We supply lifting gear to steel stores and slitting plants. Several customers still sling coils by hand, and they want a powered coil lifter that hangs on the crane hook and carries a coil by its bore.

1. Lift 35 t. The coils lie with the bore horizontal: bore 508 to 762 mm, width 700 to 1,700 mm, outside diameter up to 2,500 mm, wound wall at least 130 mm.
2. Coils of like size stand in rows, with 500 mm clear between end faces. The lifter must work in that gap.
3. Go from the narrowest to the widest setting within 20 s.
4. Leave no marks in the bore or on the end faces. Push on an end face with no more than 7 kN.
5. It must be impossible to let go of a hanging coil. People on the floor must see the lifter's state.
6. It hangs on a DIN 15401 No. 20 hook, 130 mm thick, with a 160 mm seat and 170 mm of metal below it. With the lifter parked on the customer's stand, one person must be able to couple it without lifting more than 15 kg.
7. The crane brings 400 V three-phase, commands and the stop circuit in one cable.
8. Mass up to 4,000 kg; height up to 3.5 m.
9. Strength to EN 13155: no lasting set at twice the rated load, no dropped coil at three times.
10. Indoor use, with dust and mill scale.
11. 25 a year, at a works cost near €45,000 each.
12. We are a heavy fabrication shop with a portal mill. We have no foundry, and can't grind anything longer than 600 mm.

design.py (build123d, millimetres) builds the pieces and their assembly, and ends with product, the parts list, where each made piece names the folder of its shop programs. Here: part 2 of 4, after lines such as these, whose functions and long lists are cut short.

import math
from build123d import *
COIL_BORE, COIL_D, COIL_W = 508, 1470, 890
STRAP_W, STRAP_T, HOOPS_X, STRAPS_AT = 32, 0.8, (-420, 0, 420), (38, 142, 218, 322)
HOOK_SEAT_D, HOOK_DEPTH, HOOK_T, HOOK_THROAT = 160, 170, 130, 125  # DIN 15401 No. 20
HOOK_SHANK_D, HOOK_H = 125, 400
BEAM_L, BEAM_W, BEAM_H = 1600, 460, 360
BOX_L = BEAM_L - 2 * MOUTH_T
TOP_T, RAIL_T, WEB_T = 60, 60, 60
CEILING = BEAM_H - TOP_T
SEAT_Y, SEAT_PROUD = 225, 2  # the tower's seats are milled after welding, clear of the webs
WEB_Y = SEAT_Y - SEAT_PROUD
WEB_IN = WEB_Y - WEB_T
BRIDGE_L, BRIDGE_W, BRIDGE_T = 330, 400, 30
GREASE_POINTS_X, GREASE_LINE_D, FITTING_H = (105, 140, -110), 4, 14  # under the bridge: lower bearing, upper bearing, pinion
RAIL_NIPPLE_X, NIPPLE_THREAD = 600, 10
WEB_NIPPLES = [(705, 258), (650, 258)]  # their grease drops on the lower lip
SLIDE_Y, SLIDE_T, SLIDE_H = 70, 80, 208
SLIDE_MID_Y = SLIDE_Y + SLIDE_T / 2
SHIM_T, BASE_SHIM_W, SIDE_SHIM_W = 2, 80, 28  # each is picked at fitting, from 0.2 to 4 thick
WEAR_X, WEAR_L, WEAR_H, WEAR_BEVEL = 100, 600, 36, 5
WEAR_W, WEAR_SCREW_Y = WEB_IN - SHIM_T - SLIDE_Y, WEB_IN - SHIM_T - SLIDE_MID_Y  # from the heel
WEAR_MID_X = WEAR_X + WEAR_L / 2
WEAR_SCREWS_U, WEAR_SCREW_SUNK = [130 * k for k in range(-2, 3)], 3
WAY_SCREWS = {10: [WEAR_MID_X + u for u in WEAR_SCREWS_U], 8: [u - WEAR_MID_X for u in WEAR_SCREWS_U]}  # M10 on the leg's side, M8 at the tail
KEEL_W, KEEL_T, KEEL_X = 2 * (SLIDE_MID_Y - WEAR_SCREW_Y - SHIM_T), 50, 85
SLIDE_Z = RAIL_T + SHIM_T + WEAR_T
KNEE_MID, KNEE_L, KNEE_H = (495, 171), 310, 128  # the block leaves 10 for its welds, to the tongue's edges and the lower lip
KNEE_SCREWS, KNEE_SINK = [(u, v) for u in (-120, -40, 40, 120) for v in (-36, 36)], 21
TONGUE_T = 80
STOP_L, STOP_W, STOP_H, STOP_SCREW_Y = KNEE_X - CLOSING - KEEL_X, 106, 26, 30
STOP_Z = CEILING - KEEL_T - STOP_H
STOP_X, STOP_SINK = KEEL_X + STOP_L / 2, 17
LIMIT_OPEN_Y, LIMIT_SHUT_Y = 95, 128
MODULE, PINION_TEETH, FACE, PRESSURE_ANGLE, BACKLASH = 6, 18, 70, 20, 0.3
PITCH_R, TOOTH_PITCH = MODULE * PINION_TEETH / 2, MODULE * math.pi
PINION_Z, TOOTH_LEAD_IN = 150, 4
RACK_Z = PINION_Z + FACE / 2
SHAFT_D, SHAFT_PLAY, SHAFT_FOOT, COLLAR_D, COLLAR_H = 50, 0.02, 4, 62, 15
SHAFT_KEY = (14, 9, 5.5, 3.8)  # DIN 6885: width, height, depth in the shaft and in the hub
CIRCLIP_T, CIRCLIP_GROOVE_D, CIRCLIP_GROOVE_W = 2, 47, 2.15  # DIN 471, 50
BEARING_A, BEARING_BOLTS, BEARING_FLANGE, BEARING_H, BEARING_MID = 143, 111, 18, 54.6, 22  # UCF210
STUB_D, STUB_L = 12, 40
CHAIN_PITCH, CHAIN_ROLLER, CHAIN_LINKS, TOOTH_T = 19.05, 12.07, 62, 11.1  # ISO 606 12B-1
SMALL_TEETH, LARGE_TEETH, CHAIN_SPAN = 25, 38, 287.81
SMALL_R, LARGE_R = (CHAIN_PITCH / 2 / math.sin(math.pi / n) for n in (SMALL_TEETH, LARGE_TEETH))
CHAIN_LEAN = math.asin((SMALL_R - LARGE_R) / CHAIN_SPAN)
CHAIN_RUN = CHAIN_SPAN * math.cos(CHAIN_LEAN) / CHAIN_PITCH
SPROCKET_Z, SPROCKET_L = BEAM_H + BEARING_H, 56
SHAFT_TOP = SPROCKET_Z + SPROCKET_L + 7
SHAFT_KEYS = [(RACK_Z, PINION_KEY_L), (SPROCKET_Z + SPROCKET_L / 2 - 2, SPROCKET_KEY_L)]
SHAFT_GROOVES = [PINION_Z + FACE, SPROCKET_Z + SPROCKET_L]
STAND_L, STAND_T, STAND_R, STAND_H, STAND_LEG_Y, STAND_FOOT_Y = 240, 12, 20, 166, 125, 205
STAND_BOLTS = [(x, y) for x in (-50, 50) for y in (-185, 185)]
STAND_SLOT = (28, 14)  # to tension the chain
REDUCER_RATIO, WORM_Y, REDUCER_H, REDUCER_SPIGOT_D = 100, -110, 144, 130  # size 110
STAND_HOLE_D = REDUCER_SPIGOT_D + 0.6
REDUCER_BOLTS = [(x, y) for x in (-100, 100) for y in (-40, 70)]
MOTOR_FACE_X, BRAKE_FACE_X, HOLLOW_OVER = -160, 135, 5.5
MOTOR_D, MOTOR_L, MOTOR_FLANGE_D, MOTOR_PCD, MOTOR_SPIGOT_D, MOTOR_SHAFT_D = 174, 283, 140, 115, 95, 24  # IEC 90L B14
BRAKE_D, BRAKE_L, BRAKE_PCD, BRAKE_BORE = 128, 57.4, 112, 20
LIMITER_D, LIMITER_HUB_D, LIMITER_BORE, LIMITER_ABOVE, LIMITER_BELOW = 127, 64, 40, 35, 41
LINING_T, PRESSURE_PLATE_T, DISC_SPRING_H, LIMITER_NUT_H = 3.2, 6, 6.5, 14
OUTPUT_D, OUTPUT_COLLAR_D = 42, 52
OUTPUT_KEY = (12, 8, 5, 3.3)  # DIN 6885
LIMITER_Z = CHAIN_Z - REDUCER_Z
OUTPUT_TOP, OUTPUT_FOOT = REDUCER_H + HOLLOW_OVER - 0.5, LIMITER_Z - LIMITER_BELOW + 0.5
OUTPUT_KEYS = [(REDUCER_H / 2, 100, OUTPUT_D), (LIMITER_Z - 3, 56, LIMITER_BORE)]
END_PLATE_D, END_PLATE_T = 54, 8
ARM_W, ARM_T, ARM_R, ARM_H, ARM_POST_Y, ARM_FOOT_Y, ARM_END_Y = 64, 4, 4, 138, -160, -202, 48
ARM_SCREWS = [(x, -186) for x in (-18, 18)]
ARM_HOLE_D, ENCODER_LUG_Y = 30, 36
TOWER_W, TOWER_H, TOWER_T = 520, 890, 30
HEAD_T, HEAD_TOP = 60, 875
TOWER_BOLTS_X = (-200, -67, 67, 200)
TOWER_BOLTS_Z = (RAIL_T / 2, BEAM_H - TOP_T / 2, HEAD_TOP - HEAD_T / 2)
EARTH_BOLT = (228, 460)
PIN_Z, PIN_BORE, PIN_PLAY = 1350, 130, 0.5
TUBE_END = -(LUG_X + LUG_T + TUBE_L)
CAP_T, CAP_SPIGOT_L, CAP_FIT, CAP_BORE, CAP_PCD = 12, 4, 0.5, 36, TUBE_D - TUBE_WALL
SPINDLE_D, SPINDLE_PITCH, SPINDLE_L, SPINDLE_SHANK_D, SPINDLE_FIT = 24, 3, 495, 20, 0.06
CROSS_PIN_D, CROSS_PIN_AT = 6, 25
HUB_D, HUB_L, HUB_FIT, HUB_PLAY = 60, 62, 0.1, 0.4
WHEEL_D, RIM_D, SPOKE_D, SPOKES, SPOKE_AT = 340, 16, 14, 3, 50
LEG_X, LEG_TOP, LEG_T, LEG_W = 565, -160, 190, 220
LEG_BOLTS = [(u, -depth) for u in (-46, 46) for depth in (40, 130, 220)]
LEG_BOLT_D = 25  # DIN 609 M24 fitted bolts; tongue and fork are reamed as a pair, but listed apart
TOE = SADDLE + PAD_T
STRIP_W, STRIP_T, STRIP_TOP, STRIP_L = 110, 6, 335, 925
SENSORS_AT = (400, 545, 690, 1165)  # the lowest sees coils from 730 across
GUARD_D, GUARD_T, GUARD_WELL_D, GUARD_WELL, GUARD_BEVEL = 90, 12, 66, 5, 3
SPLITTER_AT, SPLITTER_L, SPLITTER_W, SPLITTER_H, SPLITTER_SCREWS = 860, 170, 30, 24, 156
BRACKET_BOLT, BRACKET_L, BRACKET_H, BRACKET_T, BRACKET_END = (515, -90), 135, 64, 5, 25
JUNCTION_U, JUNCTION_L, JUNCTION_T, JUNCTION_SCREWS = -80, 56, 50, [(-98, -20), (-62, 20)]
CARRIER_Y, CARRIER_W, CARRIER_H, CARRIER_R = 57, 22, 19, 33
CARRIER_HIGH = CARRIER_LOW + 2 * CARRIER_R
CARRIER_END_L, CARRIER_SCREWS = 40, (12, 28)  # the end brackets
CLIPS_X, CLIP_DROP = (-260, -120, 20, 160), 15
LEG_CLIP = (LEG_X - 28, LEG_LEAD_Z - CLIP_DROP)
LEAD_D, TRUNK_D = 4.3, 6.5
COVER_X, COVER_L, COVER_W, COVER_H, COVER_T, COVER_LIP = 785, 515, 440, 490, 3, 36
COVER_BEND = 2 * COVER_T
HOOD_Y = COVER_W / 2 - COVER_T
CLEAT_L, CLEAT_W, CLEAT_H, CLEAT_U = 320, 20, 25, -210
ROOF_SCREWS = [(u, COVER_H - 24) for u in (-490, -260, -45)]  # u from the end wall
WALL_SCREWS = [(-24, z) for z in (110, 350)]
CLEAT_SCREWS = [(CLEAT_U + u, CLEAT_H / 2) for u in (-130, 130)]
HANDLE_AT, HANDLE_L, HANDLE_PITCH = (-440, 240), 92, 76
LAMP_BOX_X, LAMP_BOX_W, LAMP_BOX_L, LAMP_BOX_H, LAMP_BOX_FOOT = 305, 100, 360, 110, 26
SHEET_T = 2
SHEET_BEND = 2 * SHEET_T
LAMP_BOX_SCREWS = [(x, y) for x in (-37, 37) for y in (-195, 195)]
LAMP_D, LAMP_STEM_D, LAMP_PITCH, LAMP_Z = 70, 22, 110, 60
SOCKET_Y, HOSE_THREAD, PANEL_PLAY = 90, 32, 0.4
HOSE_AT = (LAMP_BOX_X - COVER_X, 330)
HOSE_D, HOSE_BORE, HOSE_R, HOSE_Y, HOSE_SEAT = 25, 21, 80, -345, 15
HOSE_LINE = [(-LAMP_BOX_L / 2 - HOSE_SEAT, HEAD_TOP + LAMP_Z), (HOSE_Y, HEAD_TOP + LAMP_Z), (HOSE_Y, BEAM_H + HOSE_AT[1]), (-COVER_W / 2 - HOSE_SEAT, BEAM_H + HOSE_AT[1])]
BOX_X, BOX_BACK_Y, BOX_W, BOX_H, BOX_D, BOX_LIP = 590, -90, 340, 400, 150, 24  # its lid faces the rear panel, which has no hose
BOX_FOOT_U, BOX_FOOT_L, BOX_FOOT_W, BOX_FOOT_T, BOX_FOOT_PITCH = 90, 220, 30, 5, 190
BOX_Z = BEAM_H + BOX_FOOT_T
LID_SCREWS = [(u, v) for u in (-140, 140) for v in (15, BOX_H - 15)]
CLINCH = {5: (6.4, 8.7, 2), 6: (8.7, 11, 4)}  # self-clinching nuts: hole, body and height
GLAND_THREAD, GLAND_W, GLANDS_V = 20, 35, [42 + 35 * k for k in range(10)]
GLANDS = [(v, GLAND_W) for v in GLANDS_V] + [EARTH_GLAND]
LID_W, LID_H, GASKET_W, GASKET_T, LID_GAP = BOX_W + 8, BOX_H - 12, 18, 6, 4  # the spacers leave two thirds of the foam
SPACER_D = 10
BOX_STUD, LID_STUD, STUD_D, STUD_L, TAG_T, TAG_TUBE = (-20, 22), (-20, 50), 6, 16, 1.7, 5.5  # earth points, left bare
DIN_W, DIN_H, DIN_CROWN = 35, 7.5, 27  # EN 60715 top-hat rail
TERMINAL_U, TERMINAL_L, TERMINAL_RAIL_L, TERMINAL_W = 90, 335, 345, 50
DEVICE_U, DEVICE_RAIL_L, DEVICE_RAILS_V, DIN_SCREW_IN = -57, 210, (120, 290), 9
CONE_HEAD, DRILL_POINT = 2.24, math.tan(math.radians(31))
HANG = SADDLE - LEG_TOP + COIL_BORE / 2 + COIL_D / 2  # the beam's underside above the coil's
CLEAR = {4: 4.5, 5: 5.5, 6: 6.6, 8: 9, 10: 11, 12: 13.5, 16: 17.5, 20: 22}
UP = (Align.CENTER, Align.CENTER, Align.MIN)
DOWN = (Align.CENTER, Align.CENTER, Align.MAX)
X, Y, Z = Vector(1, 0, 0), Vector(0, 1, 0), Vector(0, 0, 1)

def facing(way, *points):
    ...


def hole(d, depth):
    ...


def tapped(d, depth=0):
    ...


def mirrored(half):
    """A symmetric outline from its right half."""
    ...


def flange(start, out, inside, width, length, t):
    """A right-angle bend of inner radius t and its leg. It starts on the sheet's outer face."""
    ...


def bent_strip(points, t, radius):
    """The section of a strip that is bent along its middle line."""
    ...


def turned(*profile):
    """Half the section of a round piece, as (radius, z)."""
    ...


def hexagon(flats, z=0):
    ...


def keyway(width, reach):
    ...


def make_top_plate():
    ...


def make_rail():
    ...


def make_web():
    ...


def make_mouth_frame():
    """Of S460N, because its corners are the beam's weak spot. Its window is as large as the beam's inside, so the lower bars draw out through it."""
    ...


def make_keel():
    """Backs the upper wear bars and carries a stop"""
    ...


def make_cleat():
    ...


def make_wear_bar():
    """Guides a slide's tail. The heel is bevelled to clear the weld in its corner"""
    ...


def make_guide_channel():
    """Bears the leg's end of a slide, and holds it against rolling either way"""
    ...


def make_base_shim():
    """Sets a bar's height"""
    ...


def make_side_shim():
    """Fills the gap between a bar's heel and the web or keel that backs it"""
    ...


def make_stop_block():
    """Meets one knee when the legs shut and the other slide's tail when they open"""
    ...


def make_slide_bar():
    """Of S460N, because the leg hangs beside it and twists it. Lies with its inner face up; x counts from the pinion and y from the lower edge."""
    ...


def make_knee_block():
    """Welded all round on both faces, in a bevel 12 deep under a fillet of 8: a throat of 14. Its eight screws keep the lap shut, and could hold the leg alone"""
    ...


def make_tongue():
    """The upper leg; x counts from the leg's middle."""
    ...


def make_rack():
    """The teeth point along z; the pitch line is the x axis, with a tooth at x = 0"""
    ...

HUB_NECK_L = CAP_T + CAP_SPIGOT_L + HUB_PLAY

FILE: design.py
def make_wheel_hub():
    """Its neck runs in the cap, and it is pinned to the spindle. The origin is at its shoulder."""
    r, neck, bore = HUB_D / 2, (CAP_BORE - HUB_FIT) / 2, SPINDLE_SHANK_D / 2
    with BuildPart() as hub:
        revolve(turned((bore, -HUB_L), (r - 2, -HUB_L), (r, 2 - HUB_L), (r, 0), (neck, 0), (neck, HUB_NECK_L - 0.5), (neck - 0.5, HUB_NECK_L), (bore, HUB_NECK_L)), axis=Axis.Z)
        with Locations(*facing(Y, (0, r, -CROSS_PIN_AT))):
            hole(CROSS_PIN_D, HUB_D)
    return hub.part


def make_wheel_rim():
    with BuildPart() as rim:
        Torus((WHEEL_D - RIM_D) / 2, RIM_D / 2)
    return rim.part


SPOKE_L = WHEEL_D / 2 - RIM_D - HUB_D / 2 - 0.2


def make_spoke():
    with BuildPart() as spoke:
        Cylinder(SPOKE_D / 2, SPOKE_L, align=UP)
    return spoke.part


# Drive

def make_pinion():
    alpha = math.radians(PRESSURE_ANGLE)
    base, root, tip = PITCH_R * math.cos(alpha), PITCH_R - 1.25 * MODULE, PITCH_R + MODULE

    def flank(r):
        roll = math.acos(min(base / r, 1))
        angle = (TOOTH_PITCH / 4 - BACKLASH / 2) / PITCH_R + math.tan(alpha) - alpha - math.tan(roll) + roll
        return r * math.cos(angle), r * math.sin(angle)

    side = [flank(base + (tip - base) * k / 6) for k in range(7)]
    other = [(x, -y) for x, y in side]
    foot = (root - MODULE, side[0][1])
    with BuildPart() as pinion:
        with BuildSketch(mode=Mode.PRIVATE) as tooth:
            with BuildLine():
                Spline(*other)
                RadiusArc(other[-1], side[-1], -tip)
                Spline(*reversed(side))
                Polyline(side[0], foot, (foot[0], -foot[1]), other[0])
            make_face()
        with BuildSketch() as wheel:
            Circle(root)
            with PolarLocations(0, PINION_TEETH):
                add(tooth.sketch)
            fillet([v for v in wheel.vertices() if abs(Vector(v).length - root) < 0.01], 0.42 * MODULE)
        extrude(amount=FACE)
        revolve(turned((0, 0), (SHAFT_D / 2 + 1, 0), (SHAFT_D / 2, 1), (SHAFT_D / 2, FACE - 1), (SHAFT_D / 2 + 1, FACE), (0, FACE)), axis=Axis.Z, mode=Mode.SUBTRACT)
        revolve(turned((tip - TOOTH_LEAD_IN, FACE), (tip + 1, FACE - TOOTH_LEAD_IN - 1), (tip + 1, FACE)), axis=Axis.Z, mode=Mode.SUBTRACT)  # leads it up between the racks
        keyway(SHAFT_KEY[0], SHAFT_D / 2 + SHAFT_KEY[3])
    return pinion.part


def key_seat(z, length, d, key):
    with BuildSketch(Plane.YZ.offset(d / 2 - key[2])) as seat:
        with Locations((0, z)):
            SlotOverall(length, key[0], rotation=90)
    return seat.sketch


def make_pinion_shaft():
    r, stub, collar = (SHAFT_D - SHAFT_PLAY) / 2, (STUB_D - SHAFT_PLAY) / 2, COLLAR_D / 2
    with BuildPart() as shaft:
        revolve(turned((0, SHAFT_FOOT), (r - 1, SHAFT_FOOT), (r, SHAFT_FOOT + 1), (r, PINION_Z - COLLAR_H), (collar, PINION_Z - COLLAR_H), (collar, PINION_Z), (r, PINION_Z), (r, SHAFT_TOP - 1),
                       (r - 1, SHAFT_TOP), (stub, SHAFT_TOP), (stub, SHAFT_TOP + STUB_L - 0.5), (stub - 0.5, SHAFT_TOP + STUB_L), (0, SHAFT_TOP + STUB_L)), axis=Axis.Z)
        for z in SHAFT_GROOVES:
            revolve(turned((CIRCLIP_GROOVE_D / 2, z), (collar, z), (collar, z + CIRCLIP_GROOVE_W), (CIRCLIP_GROOVE_D / 2, z + CIRCLIP_GROOVE_W)), axis=Axis.Z, mode=Mode.SUBTRACT)
        for z, length in SHAFT_KEYS:
            extrude(key_seat(z, length, SHAFT_D, SHAFT_KEY), amount=SHAFT_D, mode=Mode.SUBTRACT)
    return shaft.part


def make_output_shaft():
    upper, lower, collar = (OUTPUT_D - SHAFT_PLAY) / 2, (LIMITER_BORE - SHAFT_PLAY) / 2, OUTPUT_COLLAR_D / 2
    seat = LIMITER_Z + LIMITER_ABOVE
    with BuildPart() as shaft:
        revolve(turned((0, OUTPUT_FOOT), (lower - 1, OUTPUT_FOOT), (lower, OUTPUT_FOOT + 1), (lower, seat), (collar, seat), (collar, -HOLLOW_OVER), (upper, -HOLLOW_OVER),
                       (upper, OUTPUT_TOP - 1), (upper - 1, OUTPUT_TOP), (0, OUTPUT_TOP)), axis=Axis.Z)
        with Locations(*facing(Z, (0, 0, OUTPUT_TOP)), *facing(-Z, (0, 0, OUTPUT_FOOT))):
            tapped(12)
        for z, length, d in OUTPUT_KEYS:
            extrude(key_seat(z, length, d, OUTPUT_KEY), amount=d, mode=Mode.SUBTRACT)
    return shaft.part


def make_end_plate():
    r, bore = END_PLATE_D / 2, CLEAR[12] / 2
    with BuildPart() as plate:
        revolve(turned((bore, 0), (r, 0), (r, END_PLATE_T - 1), (r - 1, END_PLATE_T), (bore, END_PLATE_T)), axis=Axis.Z)
    return plate.part


STAND_LINE = mirrored([(STAND_FOOT_Y, STAND_T / 2), (STAND_LEG_Y, STAND_T / 2), (STAND_LEG_Y, STAND_H - STAND_T / 2)])
ARM_LINE = [(ARM_FOOT_Y, ARM_T / 2), (ARM_POST_Y, ARM_T / 2), (ARM_POST_Y, ARM_H - ARM_T / 2), (ARM_END_Y, ARM_H - ARM_T / 2)]


def make_drive_stand():
    with BuildPart() as stand:
        extrude(Plane.YZ * bent_strip(STAND_LINE, STAND_T, STAND_R), amount=STAND_L / 2, both=True)
        with Locations((0, 0, STAND_H)):
            hole(STAND_HOLE_D, STAND_T)
            with Locations(*REDUCER_BOLTS):
                hole(12, STAND_T)
        with BuildSketch():
            with Locations(*STAND_BOLTS):
                SlotOverall(*STAND_SLOT)
        extrude(amount=STAND_T, mode=Mode.SUBTRACT)
    return stand.part


def make_encoder_arm():
    with BuildPart() as arm:
        extrude(Plane.YZ * bent_strip(ARM_LINE, ARM_T, ARM_R), amount=ARM_W / 2, both=True)
        with Locations((0, 0, ARM_H)):
            hole(ARM_HOLE_D, ARM_T)
            with GridLocations(0, 2 * ENCODER_LUG_Y, 1, 2):
                hole(4, ARM_T)
        with Locations(*[(x, y, ARM_T) for x, y in ARM_SCREWS]):
            hole(CLEAR[8], ARM_T)
    return arm.part


# Covers and boxes

HOOD_WALL_LIP_L = COVER_H - COVER_LIP - 4


def make_hood():
    """End wall and roof, with lips for the side panels. The origin is at the foot of the end wall."""
    half, high = HOOD_Y - COVER_BEND, COVER_H - COVER_BEND
    with BuildPart() as hood:
        Box(COVER_T, 2 * half, high, align=(Align.MAX, Align.CENTER, Align.MIN))
        add(flange((0, 0, high), Z, -X, 2 * half, COVER_L, COVER_T))
        for side in (1, -1):
            add(flange((0, side * half, HOOD_WALL_LIP_L / 2), side * Y, -X, HOOD_WALL_LIP_L, COVER_LIP, COVER_T))
            add(flange((-(COVER_L + COVER_BEND) / 2, side * half, COVER_H), side * Y, -Z, COVER_L - COVER_BEND, COVER_LIP, COVER_T))
            with Locations(*facing(side * Y, *[(u, side * HOOD_Y, z) for u, z in ROOF_SCREWS + WALL_SCREWS])):
                hole(CLINCH[6][0], COVER_T)
    return hood.part


def make_side_panel():
    with BuildPart() as panel:
        with BuildSketch():
            with Locations((-(COVER_L + COVER_T) / 2, (COVER_H - COVER_T) / 2)):
                RectangleRounded(COVER_L - COVER_T, COVER_H - COVER_T, 3)
            with Locations(*ROOF_SCREWS, *WALL_SCREWS, *CLEAT_SCREWS):
                Circle(CLEAR[8] / 2 - 0.5, mode=Mode.SUBTRACT)
            with Locations(HANDLE_AT):
                with GridLocations(0, HANDLE_PITCH, 1, 2):
                    Circle(CLEAR[5] / 2, mode=Mode.SUBTRACT)
            with Locations(HOSE_AT):
                Circle((HOSE_THREAD + PANEL_PLAY) / 2, mode=Mode.SUBTRACT)
        extrude(amount=COVER_T)
    return panel.part


def make_lamp_box():
    wide, long = LAMP_BOX_W - 2 * SHEET_BEND, LAMP_BOX_L - 2 * SHEET_BEND
    with BuildPart() as box:
        with Locations((0, 0, LAMP_BOX_H)):
            Box(wide, long, SHEET_T, align=DOWN)
        for side in (1, -1):
            add(flange((side * wide / 2, 0, LAMP_BOX_H), side * X, -Z, long, LAMP_BOX_H, SHEET_T))
            add(flange((0, side * long / 2, LAMP_BOX_H), side * Y, -Z, wide, LAMP_BOX_H - SHEET_BEND, SHEET_T))
            add(flange((0, side * (LAMP_BOX_L / 2 - SHEET_T), SHEET_BEND), -Z, side * Y, wide, LAMP_BOX_FOOT, SHEET_T))
        with Locations(*facing(X, *[(LAMP_BOX_W / 2, k * LAMP_PITCH, LAMP_Z) for k in (-1, 0, 1)]), *facing(Y, (0, LAMP_BOX_L / 2, LAMP_Z))):
            hole(LAMP_STEM_D + PANEL_PLAY, SHEET_T)
        with Locations(*facing(-Y, (0, -LAMP_BOX_L / 2, LAMP_Z)), (0, SOCKET_Y, LAMP_BOX_H)):
            hole(HOSE_THREAD + PANEL_PLAY, SHEET_T)
        with Locations(*[(x, y, SHEET_T) for x, y in LAMP_BOX_SCREWS]):
            hole(CLEAR[6], SHEET_T)
    return box.part


DIN_SCREWS = [(TERMINAL_U, BOX_H / 2 + s * (TERMINAL_RAIL_L / 2 - DIN_SCREW_IN)) for s in (1, -1)] + [(DEVICE_U + s * (DEVICE_RAIL_L / 2 - DIN_SCREW_IN), v) for v in DEVICE_RAILS_V for s in (1, -1)]


def make_control_box():
    """Lies on its back. Its corner seams are welded shut, but drawn open"""
    wide, high = BOX_W - 2 * SHEET_BEND, BOX_H - 2 * SHEET_BEND
    with BuildPart() as box:
        with Locations((0, BOX_H / 2)):
            Box(wide, high, SHEET_T, align=UP)
        for side in (1, -1):
            add(flange((side * wide / 2, BOX_H / 2, 0), side * X, Z, high, BOX_D, SHEET_T))
            add(flange((0, (BOX_H + side * high) / 2, 0), side * Y, Z, wide, BOX_D - SHEET_BEND, SHEET_T))
            add(flange((0, (1 + side) * BOX_H / 2, BOX_D - SHEET_BEND), Z, -side * Y, wide, BOX_LIP, SHEET_T))
        with Locations(*facing(X, *[(BOX_W / 2, v, w) for v, w in GLANDS])):
            hole(GLAND_THREAD + PANEL_PLAY, SHEET_T)
        with Locations(*[(u, v, BOX_D) for u, v in LID_SCREWS], *[(u, v, SHEET_T) for u, v in DIN_SCREWS]):
            hole(CLINCH[5][0], SHEET_T)
        with Locations((*BOX_STUD, SHEET_T)):
            hole(STUD_D, SHEET_T)
    return box.part


def make_box_foot():
    with BuildPart() as foot:
        with BuildSketch():
            RectangleRounded(BOX_FOOT_W, BOX_FOOT_L, 6)
            with GridLocations(0, BOX_FOOT_PITCH, 1, 2):
                Circle(CLEAR[8] / 2, mode=Mode.SUBTRACT)
        extrude(amount=BOX_FOOT_T)
    return foot.part


def make_control_lid():
    with BuildPart() as lid:
        with BuildSketch():
            with Locations((0, BOX_H / 2)):
                RectangleRounded(LID_W, LID_H, 4)
            with Locations(*LID_SCREWS):
                Circle(CLEAR[5] / 2, mode=Mode.SUBTRACT)
        extrude(amount=SHEET_T)
        with Locations((*LID_STUD, SHEET_T)):
            hole(STUD_D, SHEET_T)
    return lid.part


def make_lid_gasket():
    """Drawn free; it hangs under the lid."""
    with BuildPart() as gasket:
        with BuildSketch():
            with Locations((0, BOX_H / 2)):
                RectangleRounded(LID_W, LID_H, 4)
                Rectangle(LID_W - 2 * GASKET_W, LID_H - 2 * GASKET_W, mode=Mode.SUBTRACT)
            with Locations(*LID_SCREWS):
                Circle(SPACER_D / 2 - 0.2, mode=Mode.SUBTRACT)  # it grips the spacers
        extrude(amount=-GASKET_T)
    return gasket.part


# Standard fasteners

def make_socket_screw(d, length):
    head, key = {4: (7, 3), 5: (8.5, 4), 6: (10, 5), 8: (13, 6), 10: (16, 8), 12: (18, 10), 14: (21, 12), 16: (24, 14), 20: (30, 17)}[d]
    with BuildPart() as screw:
        revolve(turned((0, -length), (d / 2 - 0.5, -length), (d / 2, 0.5 - length), (d / 2, 0), (head / 2, 0), (head / 2, 0.9 * d), (head / 2 - 0.1 * d, d), (0, d)), axis=Axis.Z)
        extrude(hexagon(key, d), amount=-0.55 * d, mode=Mode.SUBTRACT)
    return screw.part


def make_button_screw(d, length):
    head, high, key = {5: (9.5, 2.75, 3), 6: (10.5, 3.3, 4), 8: (14, 4.4, 5)}[d]
    with BuildPart() as screw:
        revolve(turned((0, -length), (d / 2, -length), (d / 2, 0), (head / 2, 0), (head / 2, 0.2 * high), (0.4 * head, 0.65 * high), (0.62 * key, high), (0, high)), axis=Axis.Z)
        extrude(hexagon(key, high), amount=-0.6 * high, mode=Mode.SUBTRACT)
    return screw.part


def make_cone_screw(d, length):
    head, key = CONE_HEAD * d / 2, {5: 3, 8: 5, 10: 6}[d]
    with BuildPart() as screw:
        revolve(turned((0, -length), (d / 2 - 0.5, -length), (d / 2, 0.5 - length), (d / 2, d / 2 - head), (head, 0), (0, 0)), axis=Axis.Z)
        extrude(hexagon(key), amount=-0.4 * d, mode=Mode.SUBTRACT)
    return screw.part


def make_hex_bolt(d, length, fitted=0):
    flats, high = {8: (13, 5.3), 12: (18, 7.5), 16: (24, 10), 24: (36, 15)}[d]
    with BuildPart() as bolt:
        revolve(turned((0, 0), (0.6 * flats, 0), (0.6 * flats, high - 0.06 * flats), (flats / 2, high), (0, high)), axis=Axis.Z)
        extrude(hexagon(flats), amount=high, mode=Mode.INTERSECT)
        Cylinder(d / 2, length, align=DOWN)
        if fitted:
            Cylinder(LEG_BOLT_D / 2 - 0.01, fitted, align=DOWN)
    return bolt.part


def make_grub_screw(d, length):
    with BuildPart() as screw:
        revolve(turned((0, -length), (0.35 * d, -length), (d / 2, 0.15 * d - length), (d / 2, 0), (0, 0)), axis=Axis.Z)
        extrude(hexagon(d / 2), amount=-0.4 * length, mode=Mode.SUBTRACT)
    return screw.part


def make_nut(d, flats, high, insert=0):
    with BuildPart() as nut:
        extrude(hexagon(flats), amount=high)
        if insert:
            Cylinder(0.46 * flats, high + insert, align=UP)
        Cylinder(d / 2, high + insert, align=UP, mode=Mode.SUBTRACT)
    return nut.part


def make_ring(bore, outside, thick):
    with BuildPart() as ring:
        Cylinder(outside / 2, thick, align=UP)
        Cylinder(bore / 2, thick, align=UP, mode=Mode.SUBTRACT)
    return ring.part


def make_clinch_nut(d):
    shank, body, high = CLINCH[d]
    with BuildPart() as nut:
        revolve(turned((d / 2, -0.9), (shank / 2, -0.9), (shank / 2, 0), (body / 2, 0), (body / 2, high), (d / 2, high)), axis=Axis.Z)
    return nut.part


def make_stud():
    with BuildPart() as stud:
        revolve(turned((0, 0), (STUD_D / 2, 0), (STUD_D / 2, STUD_L - 0.6), (STUD_D / 2 - 0.6, STUD_L), (0, STUD_L)), axis=Axis.Z)
    return stud.part


def make_ring_terminal(stud):
    """The wire leaves along x."""
    palm, end = 1.7 * stud, tag_end(stud)
    with BuildPart() as tag:
        with BuildSketch():
            Circle(palm / 2)
            Rectangle(end - 2, 4, align=(Align.MIN, Align.CENTER))
            Circle(stud / 2 + 0.2, mode=Mode.SUBTRACT)
        extrude(amount=TAG_T)
        with Locations(*facing(X, (end, 0, TAG_TUBE / 2))):
            Cylinder(TAG_TUBE / 2, 8, align=DOWN)
            hole(TAG_TUBE - TAG_T, 7)
    return tag.part


def tag_end(stud):
    return stud + 12


def make_rod(d, low, high):
    with BuildPart() as rod:
        revolve(turned((0, low), (d / 2 - 1, low), (d / 2, low + 1), (d / 2, high - 1), (d / 2 - 1, high), (0, high)), axis=Axis.Z)
    return rod.part


def make_pull_dowel(d, length):
    """Its outer end, at the origin, is tapped for a puller."""
    with BuildPart() as dowel:
        add(make_rod(d, 0, length))
        with Locations(Rot(180, 0, 0)):
            hole(d / 2, 0.9 * d)
    return dowel.part


def make_key(key, length):
    with BuildPart() as bar:
        with BuildSketch():
            SlotOverall(length, key[0])
        extrude(amount=key[1])
    return bar.part


def make_circlip():
    with BuildPart() as clip:
        with BuildSketch():
            with Locations((-1, 0)):
                Circle(CIRCLIP_GROOVE_D / 2 + 4.1)
            with Locations((28, 6), (28, -6)):
                Circle(4)
                Circle(1.25, mode=Mode.SUBTRACT)
            Circle(CIRCLIP_GROOVE_D / 2, mode=Mode.SUBTRACT)
            Rectangle(40, 3, align=(Align.MIN, Align.CENTER), mode=Mode.SUBTRACT)
        extrude(amount=CIRCLIP_T)
    return clip.part


def make_grease_nipple():
    with BuildPart() as nipple:
        revolve(turned((0, -5.5), (5, -5.5), (5, 0), (3, 0), (3, 3), (2.45, 4.4), (2.45, 5.8), (3.25, 6.8), (3.25, 7.9), (1.6, 10.5), (0, 10.5)), axis=Axis.Z)
        extrude(hexagon(11), amount=3)
    return nipple.part


def make_plug(d, head, deep):
    with BuildPart() as plug:
        revolve(turned((0, 3), (head / 2 - 1.5, 3), (head / 2, 1.5), (head / 2, 0), (d / 2, 0), (d / 2, -deep), (d / 2 - 2.5, -deep), (d / 2 - 2.5, 0), (0, 0)), axis=Axis.Z)
    return plug.part


# Bought drive units

BEARING_PORT = (64, 0, 30)


def make_bearing_housing():
    with BuildPart() as housing:
        with BuildSketch():
            RectangleRounded(BEARING_A, BEARING_A, 16)
            with GridLocations(BEARING_BOLTS, BEARING_BOLTS, 2, 2):
                Circle(8, mode=Mode.SUBTRACT)
        extrude(amount=BEARING_FLANGE)
        revolve(turned((0, BEARING_FLANGE), (55.5, BEARING_FLANGE), (51.5, 40), (0, 40)), axis=Axis.Z)
        with Locations(*facing(X, BEARING_PORT)):
            Cylinder(3.5, 14, align=DOWN)  # a tube fitting stands in its grease port
        revolve(turned((0, 0), (56, 0), (56, 6), (45, 6), (45, 40), (0, 40)), axis=Axis.Z, mode=Mode.SUBTRACT)
    return housing.part


def make_bearing_outer_ring():
    with BuildPart() as ring:
        revolve(turned((31.3, BEARING_MID - 11), (39, BEARING_MID - 11), (39, BEARING_MID - 12), (45, BEARING_MID - 12), (45, BEARING_MID + 12), (39, BEARING_MID + 12), (39, BEARING_MID + 11), (31.3, BEARING_MID + 11)), axis=Axis.Z)
    return ring.part


BEARING_GRUBS = [Rot(0, 0, turn) * Pos(SHAFT_D / 2 + 10, 0, BEARING_H - 9) * Rot(0, 90, 0) for turn in (120, 240)]


def make_bearing_inner_ring():
    with BuildPart() as ring:
        revolve(turned((SHAFT_D / 2, 3), (31.25, 3), (31.25, BEARING_H), (SHAFT_D / 2, BEARING_H)), axis=Axis.Z)
        with Locations(*BEARING_GRUBS):
            hole(10, 12)
    return ring.part


def sprocket_outline(teeth, first_gap):
    r, seat = CHAIN_PITCH / 2 / math.sin(math.pi / teeth), CHAIN_ROLLER / 2 + 0.1
    with BuildSketch(Plane.XY.offset(-TOOTH_T / 2)) as outline:
        Circle(r + 5)
        with PolarLocations(r, teeth, first_gap):
            Circle(seat, mode=Mode.SUBTRACT)
            Polygon(*[(x, y) for y, x in mirrored([(seat * 0.9, -seat * 0.43), (9.2, 5.5)])][::-1], align=None, mode=Mode.SUBTRACT)
    return outline.sketch


def make_large_sprocket():
    with BuildPart() as sprocket:
        extrude(sprocket_outline(LARGE_TEETH, 90 - math.degrees(CHAIN_LEAN) + CHAIN_RUN * 360 / LARGE_TEETH), amount=TOOTH_T)
        with Locations((0, 0, TOOTH_T / 2)):
            Cylinder(50, SPROCKET_L, align=DOWN)
            hole(SHAFT_D, SPROCKET_L)
        keyway(SHAFT_KEY[0], SHAFT_D / 2 + SHAFT_KEY[3])
    return sprocket.part


def make_small_sprocket():
    with BuildPart() as sprocket:
        extrude(sprocket_outline(SMALL_TEETH, 90 - math.degrees(CHAIN_LEAN)), amount=TOOTH_T)
        Cylinder(LIMITER_HUB_D / 2 + 0.05, TOOTH_T, mode=Mode.SUBTRACT)
    return sprocket.part


def chain_pins():
    """Clockwise from the top of the small sprocket, which is at the origin."""
    lean, wrap = math.degrees(CHAIN_LEAN), LARGE_TEETH * (0.5 - CHAIN_LEAN / math.pi)
    sin, cos, pins = math.sin(CHAIN_LEAN), math.cos(CHAIN_LEAN), []
    for s in range(CHAIN_LINKS):
        if s < CHAIN_RUN:
            pins.append(Vector(sin, cos) * SMALL_R + Vector(cos, -sin) * s * CHAIN_PITCH)
        elif s < CHAIN_RUN + wrap:
            pins.append(X * CHAIN_SPAN + (Y * LARGE_R).rotate(Axis.Z, -lean - (s - CHAIN_RUN) * 360 / LARGE_TEETH))
        elif s < 2 * CHAIN_RUN + wrap:
            pins.append(X * CHAIN_SPAN + Vector(sin, -cos) * LARGE_R - Vector(cos, sin) * (s - CHAIN_RUN - wrap) * CHAIN_PITCH)
        else:
            pins.append((-Y * SMALL_R).rotate(Axis.Z, lean - (s - 2 * CHAIN_RUN - wrap) * 360 / SMALL_TEETH))
    return pins


def make_chain():
    pins = chain_pins()
    with BuildPart() as chain:
        with BuildSketch(mode=Mode.PRIVATE) as plates:
            with Locations(*pins):
                Circle(8.06)
            with Locations(*[Location((p + q) / 2, (0, 0, math.degrees(math.atan2(q.Y - p.Y, q.X - p.X)))) for p, q in zip(pins, pins[1:] + pins[:1])]):
                Rectangle(CHAIN_PITCH / 2, 12)
        for z in (-9.66, 5.84):
            extrude(Pos(0, 0, z) * plates.sketch, amount=3.82, dir=Z)
        with Locations(*pins):
            Cylinder(CHAIN_ROLLER / 2, 11.68)
            Cylinder(2.86, 22.7)
    return chain.part


def make_limiter_hub():
    shoulder, r = TOOTH_T / 2 + LINING_T, LIMITER_HUB_D / 2
    with BuildPart() as hub:
        revolve(turned((LIMITER_BORE / 2, -LIMITER_BELOW), (r, -LIMITER_BELOW), (r, shoulder), (LIMITER_D / 2, shoulder), (LIMITER_D / 2, shoulder + 9), (r + 6, shoulder + 15), (r + 6, LIMITER_ABOVE), (LIMITER_BORE / 2, LIMITER_ABOVE)), axis=Axis.Z)
        keyway(OUTPUT_KEY[0], LIMITER_BORE / 2 + OUTPUT_KEY[3])
    return hub.part


def make_disc_spring():
    with BuildPart() as spring:
        revolve(turned((LIMITER_HUB_D / 2 + 0.1, 0), (62.5, DISC_SPRING_H - 5), (62.5, DISC_SPRING_H), (LIMITER_HUB_D / 2 + 0.1, 5)), axis=Axis.Z)
    return spring.part


def make_reducer_housing():
    """The origin is on its mounting face, on the output axis."""
    worm = Plane(origin=(0, WORM_Y, REDUCER_H / 2), x_dir=Y, z_dir=X)
    with BuildPart() as housing:
        with BuildSketch(Plane.XY.offset(8)):
            RectangleRounded(240, 240, 30)
        extrude(amount=REDUCER_H - 16)
        with Locations(*[(0, 110, z) for z in range(24, 130, 16)]):
            Box(190, 36, 5)  # cooling fins
        Cylinder(90, REDUCER_H, align=UP)
        Cylinder(REDUCER_SPIGOT_D / 2, 4, align=DOWN)
        with Locations(*REDUCER_BOLTS):
            Cylinder(15, REDUCER_H, align=UP)
        with Locations((-60, 95, REDUCER_H - 8)):
            Cylinder(9, 14, align=UP)  # breather
        with Locations(worm):
            add(revolve(turned((0, MOTOR_FACE_X), (MOTOR_FLANGE_D / 2, MOTOR_FACE_X), (MOTOR_FLANGE_D / 2, MOTOR_FACE_X + 10), (42, MOTOR_FACE_X + 10), (42, -118), (52, -118), (52, BRAKE_FACE_X - 16),
                               (66, BRAKE_FACE_X - 16), (66, BRAKE_FACE_X), (0, BRAKE_FACE_X)), axis=Axis.Z, mode=Mode.PRIVATE))
            add(revolve(turned((0, MOTOR_FACE_X), (MOTOR_SPIGOT_D / 2, MOTOR_FACE_X), (MOTOR_SPIGOT_D / 2, MOTOR_FACE_X + 4), (20.05, MOTOR_FACE_X + 4), (20.05, -95), (26, -95), (26, 100),
                               (BRAKE_BORE / 2 + 0.05, 100), (BRAKE_BORE / 2 + 0.05, BRAKE_FACE_X), (0, BRAKE_FACE_X)), axis=Axis.Z, mode=Mode.PRIVATE), mode=Mode.SUBTRACT)
        with Locations(worm.offset(MOTOR_FACE_X + 10)):
            with PolarLocations(MOTOR_PCD / 2, 4, 45):
                hole(CLEAR[8], 10)
        with Locations(worm.offset(BRAKE_FACE_X)):
            with PolarLocations(BRAKE_PCD / 2, 3, 30):
                hole(6, 16)
        with Locations((0, 0, REDUCER_H / 2)):
            Cylinder(92, 56, mode=Mode.SUBTRACT)  # oil room
            Cylinder(30.05, 2 * REDUCER_H, mode=Mode.SUBTRACT)
        with Locations(*[(x, y, REDUCER_H) for x, y in REDUCER_BOLTS]):
            hole(CLEAR[12], REDUCER_H)
    return housing.part


def make_reducer_wheel():
    mid, top = REDUCER_H / 2, REDUCER_H + HOLLOW_OVER
    with BuildPart() as wheel:
        revolve(turned((OUTPUT_D / 2, -HOLLOW_OVER), (30, -HOLLOW_OVER), (30, mid - 27.9), (42, mid - 27.9), (42, mid - 10), (72, mid - 10), (72, mid - 20), (88.5, mid - 20),
                       (88.5, mid + 20), (72, mid + 20), (72, mid + 10), (42, mid + 10), (42, mid + 27.9), (30, mid + 27.9), (30, top), (OUTPUT_D / 2, top)), axis=Axis.Z)
        keyway(OUTPUT_KEY[0], OUTPUT_D / 2 + OUTPUT_KEY[3])
    return wheel.part

def make_reducer_worm():
    """Hollow at the motor's end, with a keyed stub for the brake at the other."""
    mouth, stub = MOTOR_FACE_X + 5, BRAKE_BORE / 2
    with BuildPart() as worm:
        revolve(turned((MOTOR_SHAFT_D / 2, mouth), (20, mouth), (20, -94.9), (24, -94.9), (24, -80), (15, -80), (15, -45), (21, -45), (21, 45), (15, 45), (15, 85), (24, 85), (24, 99.9),
                       (stub, 99.9), (stub, BRAKE_FACE_X + 32), (0, BRAKE_FACE_X + 32), (0, MOTOR_FACE_X + 52), (MOTOR_SHAFT_D / 2, MOTOR_FACE_X + 52)), axis=Axis.Z)
        with Locations((0, 0, mouth)):
            Box(8, 15.3, 47, align=(Align.CENTER, Align.MIN, Align.MIN), mode=Mode.SUBTRACT)
        with Locations((0, 0, BRAKE_FACE_X + 19)):
            Box(6, stub + 2.5, 18, align=(Align.CENTER, Align.MAX, Align.CENTER))
    return worm.part


MOTOR_BOX = (52, 106, -108)  # the cable entry of the motor's terminal box


def make_motor_housing():
    """The origin is on the flange's face; the shaft points along z."""
    front, back = -47, 70 - MOTOR_L
    with BuildPart() as housing:
        with BuildSketch(Plane.XY.offset(front)):
            Circle(76)
            with PolarLocations(78, 24):
                Rectangle(MOTOR_D - 2 * 78, 3)
        extrude(amount=back - front)
        revolve(turned((0, 3), (MOTOR_SPIGOT_D / 2, 3), (MOTOR_SPIGOT_D / 2, 0), (MOTOR_FLANGE_D / 2, 0), (MOTOR_FLANGE_D / 2, -30), (83, front + 6), (83, front - 10), (0, front - 10)), axis=Axis.Z)
        with Locations((0, 70, MOTOR_BOX[2])):
            Box(98, 58, 98, align=(Align.CENTER, Align.MIN, Align.CENTER))
            with Locations((0, 60, 0)):
                Box(102, 8, 102)
        with Locations(*facing(X, MOTOR_BOX)):
            Cylinder(11, 6)
        with PolarLocations(MOTOR_PCD / 2, 4, 45):
            hole(8, 14)
        with Locations((0, 0, (front + back) / 2)):
            Cylinder(40.3, 130, mode=Mode.SUBTRACT)  # the stator's bore
        Cylinder(MOTOR_SHAFT_D / 2 + 0.05, 3 * MOTOR_L, mode=Mode.SUBTRACT)
    return housing.part


def make_motor_cowl():
    with BuildPart() as cowl:
        with Locations((0, 0, -MOTOR_L)):
            Cylinder(MOTOR_D / 2, 70, align=UP)
        fillet(cowl.edges().group_by(Axis.Z)[0], 8)
        with Locations((0, 0, 3 - MOTOR_L)):
            Cylinder(MOTOR_D / 2 - 5, 70, align=UP, mode=Mode.SUBTRACT)
        with BuildSketch(Plane.XY.offset(-MOTOR_L)):  # air grille
            for r in (63, 50, 37, 24):
                Circle(r + 3)
                Circle(r - 3, mode=Mode.SUBTRACT)
            with PolarLocations(0, 3):
                Rectangle(MOTOR_D, 7, mode=Mode.SUBTRACT)
        extrude(amount=4, mode=Mode.SUBTRACT)
    return cowl.part


def make_motor_rotor():
    with BuildPart() as rotor:
        with Locations((0, 0, 50)):
            Cylinder(MOTOR_SHAFT_D / 2, MOTOR_L + 32, align=DOWN)
        with Locations((0, 0, 28)):
            Box(8, 15, 40, align=(Align.CENTER, Align.MIN, Align.CENTER))  # key
        with Locations((0, 0, -130)):
            Cylinder(40, 129.8)  # cage
        with Locations((0, 0, 35 - MOTOR_L)):
            Cylinder(17, 28)
            with PolarLocations(40, 7):
                Box(52, 3, 28)  # fan
    return rotor.part


BRAKE_FLANGE, BRAKE_DISC, BRAKE_ARMATURE = 9, 9, 7
BRAKE_LEAD = (0, -BRAKE_D / 2, 36)


def make_brake_body():
    coil = BRAKE_FLANGE + BRAKE_DISC + BRAKE_ARMATURE + 0.2
    with BuildPart() as body:
        Cylinder(BRAKE_D / 2, BRAKE_FLANGE, align=UP)
        revolve(turned((0, coil), (BRAKE_D / 2, coil), (BRAKE_D / 2, BRAKE_L - 1.3), (BRAKE_D / 2 - 1.3, BRAKE_L), (0, BRAKE_L)), axis=Axis.Z)
        with PolarLocations(BRAKE_PCD / 2, 3, 90):
            Cylinder(5, BRAKE_L, align=UP)
            Cylinder(3.2, BRAKE_L, align=UP, mode=Mode.SUBTRACT)
        Cylinder(17.5, BRAKE_L, align=UP, mode=Mode.SUBTRACT)
    return body.part


def make_brake_armature():
    with BuildPart() as plate:
        with BuildSketch(Plane.XY.offset(BRAKE_FLANGE + BRAKE_DISC)):
            Circle(BRAKE_D / 2 - 0.5)
            Circle(17.5, mode=Mode.SUBTRACT)
            with PolarLocations(BRAKE_PCD / 2, 3, 90):
                Circle(5.2, mode=Mode.SUBTRACT)
        extrude(amount=BRAKE_ARMATURE)
    return plate.part


def make_brake_disc():
    with BuildPart() as disc:
        with Locations((0, 0, BRAKE_FLANGE + 0.25)):
            Cylinder(50, BRAKE_DISC - 0.5, align=UP)
            Cylinder(17, 20, align=UP)
            Cylinder(BRAKE_BORE / 2, 20, align=UP, mode=Mode.SUBTRACT)
            Box(6, BRAKE_BORE / 2 + 2.8, 20, align=(Align.CENTER, Align.MIN, Align.MIN), mode=Mode.SUBTRACT)
    return disc.part


# Bought electrics

def make_encoder_body():
    with BuildPart() as body:
        revolve(turned((10.05, 0), (29, 0), (29, 46), (26, 50), (0, 50), (0, 30), (10.05, 30)), axis=Axis.Z)
        with BuildSketch():  # spring coupling
            SlotCenterToCenter(2 * ENCODER_LUG_Y, 12, rotation=90)
            Circle(20, mode=Mode.SUBTRACT)
            with GridLocations(0, 2 * ENCODER_LUG_Y, 1, 2):
                Circle(CLEAR[4] / 2, mode=Mode.SUBTRACT)
        extrude(amount=2)
        with Locations(*facing(X, (26, 0, 36))):
            Cylinder(7, 18, align=UP)  # M12 socket
    return body.part


ENCODER_GRUB = Pos(STUB_D / 2 + 8, 0, -9.5) * Rot(0, 90, 0)


def make_encoder_hub():
    with BuildPart() as hub:
        revolve(turned((STUB_D / 2, -14), (13, -14), (13, -5), (10, -5), (10, 29.9), (0, 29.9), (0, 22), (STUB_D / 2, 22)), axis=Axis.Z)
        with Locations(ENCODER_GRUB):
            hole(4, 10)
    return hub.part


def make_sensor(d, length, flats=0):
    """A threaded barrel; the sensing face is at the origin and looks along -z. Flats take a tube spanner."""
    with BuildPart() as sensor:
        revolve(turned((0, 0), (d / 2 - 1, 0), (d / 2, 1), (d / 2, length - 8), (d / 2 - 1.5, length - 8), (d / 2 - 1.5, length - 3), (4, length), (0, length)), axis=Axis.Z)
        if flats:
            with Locations((0, 0, length - 8)):
                Cylinder(d / 2, 8, align=UP, mode=Mode.SUBTRACT)
            extrude(hexagon(flats, length - 8), amount=8)
    return sensor.part


SPLITTER_PORTS = [66 - 16.5 * k for k in range(9)]


def make_splitter():
    with BuildPart() as box:
        with BuildSketch():
            RectangleRounded(SPLITTER_W, SPLITTER_L, 8)
            with GridLocations(0, SPLITTER_SCREWS, 1, 2):
                Circle(CLEAR[4] / 2, mode=Mode.SUBTRACT)
        extrude(amount=SPLITTER_H - 8)
        with Locations(*[(0, v, 0) for v in SPLITTER_PORTS]):
            Cylinder(6.5, SPLITTER_H, align=UP)
    return box.part


def make_junction_box():
    with BuildPart() as box:
        with BuildSketch():
            with Locations((JUNCTION_U, 0)):
                RectangleRounded(JUNCTION_L, JUNCTION_L, 5)
            with Locations(*JUNCTION_SCREWS):
                Circle(CLEAR[5] / 2, mode=Mode.SUBTRACT)
        extrude(amount=JUNCTION_T)
        with Locations(*facing(Y, (JUNCTION_U, JUNCTION_L / 2, JUNCTION_T / 2)), *facing(-X, (JUNCTION_U - JUNCTION_L / 2, 0, JUNCTION_T / 2))):
            Cylinder(9, 14, align=UP)  # M12 sockets
    return box.part


def make_carrier_end(lug):
    """An end bracket of the energy chain. The fixed one stands on the rail; the moving one has a lug for the slide."""
    with BuildPart() as end:
        with Locations((-CARRIER_END_L / 2, 0, 0)):
            Box(CARRIER_END_L, CARRIER_H, CARRIER_W)
            Box(CARRIER_END_L, CARRIER_H - 11, CARRIER_W - 6, mode=Mode.SUBTRACT)
        if lug:
            with Locations((-CARRIER_END_L / 2, -5, CARRIER_Y - SLIDE_Y)):
                Box(CARRIER_END_L, CLIP_DROP + 2, 4, align=(Align.CENTER, Align.MAX, Align.MIN))
            with Locations(*[(-s, -CLIP_DROP, CARRIER_Y - SLIDE_Y + 4) for s in CARRIER_SCREWS]):
                hole(CLEAR[5], 4)
        else:
            with Locations(*facing(-Y, *[(-s, -CARRIER_H / 2, 0) for s in CARRIER_SCREWS])):
                hole(5, 5.5)
    return end.part


def make_cable_clip():
    with BuildPart() as clip:
        with BuildSketch(Plane.YZ):
            with Locations((CLIP_DROP, TRUNK_D / 2 + 1.5)):
                Circle(TRUNK_D / 2 + 1.5)
            Polygon((-6, 0), (CLIP_DROP, 0), (CLIP_DROP, 2), (-6, 2), align=None)
            with Locations((CLIP_DROP, TRUNK_D / 2 + 1.5)):
                Circle(TRUNK_D / 2 + 0.1, mode=Mode.SUBTRACT)
        extrude(amount=5, both=True)
        with Locations((0, 0, 2)):
            hole(CLEAR[5], 2)
    return clip.part


def make_gland(thread, flats, high, bore):
    with BuildPart() as gland:
        extrude(hexagon(flats), amount=0.25 * high)
        extrude(hexagon(flats, 0.32 * high), amount=0.35 * high)
        revolve(turned((0, -11), (thread / 2, -11), (thread / 2, 0), (0.47 * flats, 0), (0.47 * flats, 0.8 * high), (bore / 2 + 1.5, high), (0, high)), axis=Axis.Z)
        Cylinder(bore / 2, 3 * high, mode=Mode.SUBTRACT)
    return gland.part


def make_hose():
    with BuildPart() as hose:
        with BuildLine(Plane.YZ):
            FilletPolyline(*HOSE_LINE, radius=HOSE_R)
        with BuildSketch(Plane(origin=(0, *HOSE_LINE[0]), z_dir=-Y)):
            Circle(HOSE_D / 2)
            Circle(HOSE_BORE / 2, mode=Mode.SUBTRACT)
        sweep()
    return hose.part


def make_lamp():
    with BuildPart() as lamp:
        with BuildSketch(Plane.XZ):
            with BuildLine():
                Polyline((0, 30), (0, -24), (LAMP_STEM_D / 2, -24), (LAMP_STEM_D / 2, 0), (LAMP_D / 2, 0), (LAMP_D / 2, 8), (LAMP_D / 2 - 3, 8))
                RadiusArc((LAMP_D / 2 - 3, 8), (0, 30), -LAMP_D / 2)
            make_face()
        revolve(axis=Axis.Z)
    return lamp.part


def make_supply_socket():
    with BuildPart() as socket:
        revolve(turned((0, -14), (HOSE_THREAD / 2, -14), (HOSE_THREAD / 2, 0), (22, 0), (22, 5), (18, 5), (18, 24), (14, 24), (14, 8), (0, 8)), axis=Axis.Z)
    return socket.part


def make_supply_plug():
    with BuildPart() as plug:
        revolve(turned((0, 8), (14, 8), (14, 24), (18, 24), (18, 10), (23, 10), (23, 34), (19, 36), (19, 66), (12, 84), (0, 84)), axis=Axis.Z)
    return plug.part


def make_handle():
    with BuildPart() as handle:
        with BuildSketch(Plane.YZ) as side:
            Rectangle(HANDLE_L, 30, align=(Align.CENTER, Align.MIN))
            fillet(side.vertices().group_by(Axis.Y)[-1], 12)
            RectangleRounded(HANDLE_PITCH - 16, 42, 6, mode=Mode.SUBTRACT)
        extrude(amount=10, both=True)
        with Locations(*facing(-Z, (0, HANDLE_PITCH / 2, 0), (0, -HANDLE_PITCH / 2, 0))):
            hole(5, 12)
    return handle.part


def make_din_rail(length):
    half = [(DIN_CROWN / 2, 0), (DIN_CROWN / 2, DIN_H - 1), (DIN_W / 2, DIN_H - 1), (DIN_W / 2, DIN_H), (DIN_CROWN / 2 - 1, DIN_H), (DIN_CROWN / 2 - 1, 1)]
    with BuildPart() as rail:
        with BuildSketch(Plane.YZ):
            Polygon(*mirrored(half), align=None)
        extrude(amount=length / 2, both=True)
        with Locations(*[(s * (length / 2 - DIN_SCREW_IN), 0, 1) for s in (1, -1)]):
            hole(CLEAR[5], 1)
    return rail.part


def make_din_device(width, high, deep, poles):
    """A unit that clips on a top-hat rail, with a row of screw terminals on each shoulder."""
    half = [(DIN_CROWN / 2 + 1, DIN_H - 1), (DIN_CROWN / 2 + 1, 3), (high / 2, 3), (high / 2, 0.75 * deep), (high / 4, 0.75 * deep), (high / 4, deep)]
    with BuildPart() as device:
        with BuildSketch(Plane.YZ):
            Polygon(*mirrored(half), align=None)
            with Locations((0, DIN_H - 0.5)):
                Rectangle(DIN_W, 1, mode=Mode.SUBTRACT)
        extrude(amount=width / 2, both=True)
        with Locations((0, 0, 0.75 * deep)):
            with GridLocations(width / poles, 0.75 * high, poles, 2):
                hole(5, 4)
    return device.part


# What the lifter hangs on and what it carries

def make_crane_hook():
    """The origin is the middle of its eye."""
    seat, shank, neck = HOOK_SEAT_D / 2, HOOK_SHANK_D / 2, HOOK_H - 60
    outside = seat + HOOK_DEPTH
    with BuildPart() as hook:
        with BuildSketch():
            with BuildLine():
                Spline((-shank - 8, neck), (-130, 215), (-outside, 0), (0, -outside), (seat + 110, 45), tangents=((0, -1), (0, 1)))
                RadiusArc((seat + 110, 45), (seat, 45), -55)
                Line((seat, 45), (seat, 0))
                ThreePointArc((seat, 0), (0, -seat), (-seat, 0))
                Spline((-seat, 0), (10, HOOK_THROAT + 45), (shank + 8, neck), tangents=((0, 1), (0, 1)))
                Line((shank + 8, neck), (-shank - 8, neck))
            make_face()
        extrude(amount=HOOK_T / 2, both=True)
        fillet([e for e in hook.edges().filter_by(Plane.XY) if e.center().Y < neck - 1], 30)
        with Locations(*facing(Y, (0, neck, 0))):
            Cylinder(shank, HOOK_H - neck, align=UP)
    return hook.part


def make_coil():
    with BuildPart() as coil:
        Cylinder(COIL_D / 2, COIL_W)
        chamfer(coil.edges().filter_by(GeomType.CIRCLE), 8)
        with Locations(*[(0, 0, x) for x in HOOPS_X]):
            add(make_coil_hoop(), mode=Mode.SUBTRACT)
        Cylinder(COIL_BORE / 2, COIL_W, mode=Mode.SUBTRACT)
    return coil.part


def make_coil_hoop():
    with BuildPart() as hoop:
        Cylinder(COIL_D / 2, STRAP_W)
        Cylinder(COIL_D / 2 - STRAP_T, STRAP_W, mode=Mode.SUBTRACT)
    return hoop.part


def make_coil_strap():
    """Runs through the bore and over the rim."""
    bore = math.sqrt(COIL_BORE ** 2 - STRAP_W ** 2) / 2
    with BuildPart() as strap:
        with Locations(((COIL_D / 2 + bore) / 2, 0, 0)):
            Box(COIL_D / 2 - bore + 2 * STRAP_T, STRAP_W, COIL_W + 2 * STRAP_T)
            Box(COIL_D / 2 - bore, STRAP_W, COIL_W, mode=Mode.SUBTRACT)
    return strap.part


if __name__ == "__main__":
    ALONG, ACROSS = Plane.XZ.location, Plane.YZ.location  # a plate that stands along or across the beam
    HALF_TURN = Rot(0, 0, 180)
    coil, beam = Pos(0, 0, COIL_D / 2) * ACROSS, Pos(0, 0, HANG)
    sides = [beam, beam * HALF_TURN]  # right and rear, then left and front
    legs = [s * Pos(LEG_X, 0, LEG_TOP) for s in sides]
    feet = [leg * Pos(0, 0, -TOE) for leg in legs]
    inner_faces = [leg * Pos(-LEG_T / 2, 0, 0) * HALF_TURN * ACROSS for leg in legs]
    brackets = [s * Pos(BRACKET_BOLT[0], TONGUE_T / 2, BRACKET_BOLT[1]) * ALONG for s in sides]
    towers = [s * Pos(0, -SEAT_Y, 0) * ALONG for s in sides]
    pin_axis = beam * Pos(0, 0, PIN_Z) * ACROSS
    hub = pin_axis * Pos(0, 0, TUBE_END - CAP_T - HUB_PLAY / 2)
    stand = beam * Pos(-CHAIN_SPAN, 0, BEAM_H)
    reducer = stand * Pos(0, 0, STAND_H)
    limiter = reducer * Pos(0, 0, LIMITER_Z)
    worm = reducer * Pos(0, WORM_Y, REDUCER_H / 2) * ACROSS
    motor, brake = worm * Pos(0, 0, MOTOR_FACE_X), worm * Pos(0, 0, BRAKE_FACE_X) * HALF_TURN
    bearings = [beam, beam * Pos(0, 0, BEAM_H)]
    encoder = beam * Pos(0, 0, BEAM_H + ARM_H)
    hoods = [s * Pos(COVER_X, 0, BEAM_H) for s in sides]
    panels = [(h, y) for h in hoods for y in (-1, 1)]
    lamp_boxes = [s * Pos(LAMP_BOX_X, 0, HEAD_TOP) for s in sides]
    box = beam * Pos(BOX_X, BOX_BACK_Y, BOX_Z) * HALF_TURN * ALONG
    terminal_rail = box * Pos(TERMINAL_U, BOX_H / 2, SHEET_T) * Rot(0, 0, 90)
    low_rail, high_rail = (box * Pos(DEVICE_U, v, SHEET_T) for v in DEVICE_RAILS_V)

    def on(frames, way, *points):
        return [f * p for f in (frames if isinstance(frames, list) else [frames]) for p in facing(way, *points)]

    def on_panel(k, spots, lift=0, way=1):
        hood, y = panels[k]
        return on(hood, way * y * Y, *[(u, y * (COVER_W / 2 + lift), z) for u, z in spots])

    def ring_of(frame, pcd, count, first):
        return [frame * p for p in PolarLocations(pcd / 2, count, first).locations]

    def seated(frame, z, d, key):
        return frame * Plane(origin=(d / 2 - key[2], 0, z), x_dir=Z, z_dir=X).location

    def behind(places, wall):
        return [p * Pos(0, 0, -wall) * Rot(180, 0, 0) for p in places]

    def each(places, piece):
        return [place * piece for place in places]

    leg_ways, tail_ways = ([s * Pos(x, WEB_IN - SHIM_T, RAIL_T + SHIM_T) * HALF_TURN for s in sides] + [s * Pos(x, KEEL_W / 2 + SHIM_T, CEILING - SHIM_T) * Rot(0, 180, 0) for s in sides]
                           for x in (WEAR_MID_X, -WEAR_MID_X))  # the lower pair, then the upper
    way_screws = {d: on(sides, -Z, *[(x, SLIDE_MID_Y, WEAR_SCREW_SUNK) for x in places]) + on(sides, Z, *[(x, SLIDE_MID_Y, BEAM_H - WEAR_SCREW_SUNK) for x in places]) for d, places in WAY_SCREWS.items()}
    nipples = on(sides, -Z, *[(s * RAIL_NIPPLE_X, SLIDE_MID_Y, 0) for s in (1, -1)]) + on(sides, Y, *[(x, WEB_Y, z) for x, z in WEB_NIPPLES])
    nipples += on(sides, Z, (RAIL_NIPPLE_X, SLIDE_MID_Y, BEAM_H)) + on(beam, -Z, *[(x, 0, -BRIDGE_T) for x in GREASE_POINTS_X])
    bearing_bolts = [(x * BEARING_BOLTS / 2, y * BEARING_BOLTS / 2, BEARING_FLANGE) for x in (1, -1) for y in (1, -1)]
    tower_bolts = on(towers, Z, *[(x, z, TOWER_T) for z in TOWER_BOLTS_Z for x in TOWER_BOLTS_X])
    leg_heads, leg_nuts = (on(beam, y * Y, *[(s * LEG_X + u, y * LEG_W / 2, LEG_TOP + v) for s in (1, -1) for u, v in LEG_BOLTS]) for y in (-1, 1))
    side_sensors = on(inner_faces, -Z, *[(0, -depth, STRIP_T + GUARD_T) for depth in SENSORS_AT])
    limit_switches = [beam * Pos(0, y, SLIDE_Z + SLIDE_H + 3) for y in (LIMIT_OPEN_Y, -LIMIT_SHUT_Y)]
    lamps = [on(lamp_boxes, X, (LAMP_BOX_W / 2, k * LAMP_PITCH, LAMP_Z)) for k in (-1, 0, 1)] + [on(lamp_boxes, Y, (0, LAMP_BOX_L / 2, LAMP_Z))]
    box_hoses, box_tops = on(lamp_boxes, -Y, (0, -LAMP_BOX_L / 2, LAMP_Z)), on(lamp_boxes, Z, (0, SOCKET_Y, LAMP_BOX_H))
    panel_holes = [on_panel(k, [HOSE_AT])[0] for k in range(4)]
    glands = on(box, X, *[(BOX_W / 2, v, w) for v, w in GLANDS])
    lid = box * Pos(0, 0, BOX_D + LID_GAP)
    studs = [box * Pos(*BOX_STUD), lid * Pos(*LID_STUD, SHEET_T) * Rot(180, 0, 0)]
    earth_seats = [t * Pos(*EARTH_BOLT) * Rot(180, 0, 0) for t in towers]
    ends = on(reducer, Z, (0, 0, REDUCER_H + HOLLOW_OVER)) + on(limiter, -Z, (0, 0, -LIMITER_BELOW))
    clips = [s * Pos(x, SLIDE_Y, CARRIER_HIGH - CLIP_DROP) * ALONG for s in sides for x in CLIPS_X]
    clips += [s * Pos(LEG_CLIP[0], TONGUE_T / 2, LEG_CLIP[1]) * HALF_TURN * ALONG for s in sides]
    lining_z = -TOOTH_T / 2 - LINING_T
    washer24 = make_ring(25, 44, 4)
    WASHER = Pos(0, 0, 4)

    assembly = Compound(children=[
        pin_axis * Pos(0, (HOOK_SEAT_D - PIN_BORE + PIN_PLAY) / 2, 0) * make_crane_hook(),  # Crane hook-1
        coil * make_coil(),  # Coil-1
        *each([coil * Pos(0, 0, x) for x in HOOPS_X], make_coil_hoop()),  # Coil hoop
        *each([coil * Rot(0, 0, turn) for turn in STRAPS_AT], make_coil_strap()),  # Coil strap
        beam * Pos(0, 0, CEILING) * make_top_plate(),  # Top plate-1
        *each(sides, make_rail()),  # Rail
        *each([s * Pos(0, WEB_Y, RAIL_T) * ALONG for s in sides], make_web()),  # Web
        *each([s * Pos(BOX_L / 2, 0, 0) * ACROSS for s in sides], make_mouth_frame()),  # Mouth frame
        *each([s * Pos(STOP_X, 0, CEILING - KEEL_T) for s in sides], make_keel()),  # Keel
        *each([h * Pos(CLEAT_U, y * HOOD_Y + (CLEAT_W if y < 0 else 0), 0) * ALONG for h, y in panels], make_cleat()),  # Cleat
        *each([s * Pos(STOP_X, 0, STOP_Z) for s in sides], make_stop_block()),  # Stop block
        *each(on(sides, -Z, *[(STOP_X, y * STOP_SCREW_Y, STOP_Z + STOP_SINK) for y in (1, -1)]), make_socket_screw(16, 35)),  # Stop screw
        *each(leg_ways, make_guide_channel()),  # Guide channel
        *each(tail_ways, make_wear_bar()),  # Wear bar
        *each([w * Pos(0, WEAR_SCREW_Y, -SHIM_T) for w in leg_ways + tail_ways], make_base_shim()),  # Base shim
        *each([w * Pos(0, 0, WEAR_H - SIDE_SHIM_W / 2) * ALONG for w in leg_ways + tail_ways], make_side_shim()),  # Side shim
        *each(way_screws[10], make_cone_screw(10, 70)),  # Channel screw
        *each(way_screws[8][:2 * len(WEAR_SCREWS_U)], make_cone_screw(8, 70)),  # Lower bar screw
        *each(way_screws[8][2 * len(WEAR_SCREWS_U):], make_cone_screw(8, 70)),  # Upper bar screw
        *each(nipples, make_grease_nipple()),  # Grease nipple
        *each([s * Pos(0, SLIDE_Y + SLIDE_T, SLIDE_Z) * ALONG for s in sides], make_slide_bar()),  # Slide bar
        *each([s * Pos(KNEE_MID[0], SLIDE_Y, KNEE_MID[1]) * ALONG for s in sides], make_knee_block()),  # Knee block
        *each([s * Pos(LEG_X, TONGUE_T / 2, 0) * ALONG for s in sides], make_tongue()),  # Tongue
        *each(on(sides, -Y, *[(KNEE_MID[0] + u, KNEE_SINK - TONGUE_T / 2, KNEE_MID[1] + v) for u, v in KNEE_SCREWS]), make_socket_screw(20, 120)),  # Knee screw
        *each([s * Pos(0, PITCH_R, RACK_Z) * ALONG for s in sides], make_rack()),  # Rack
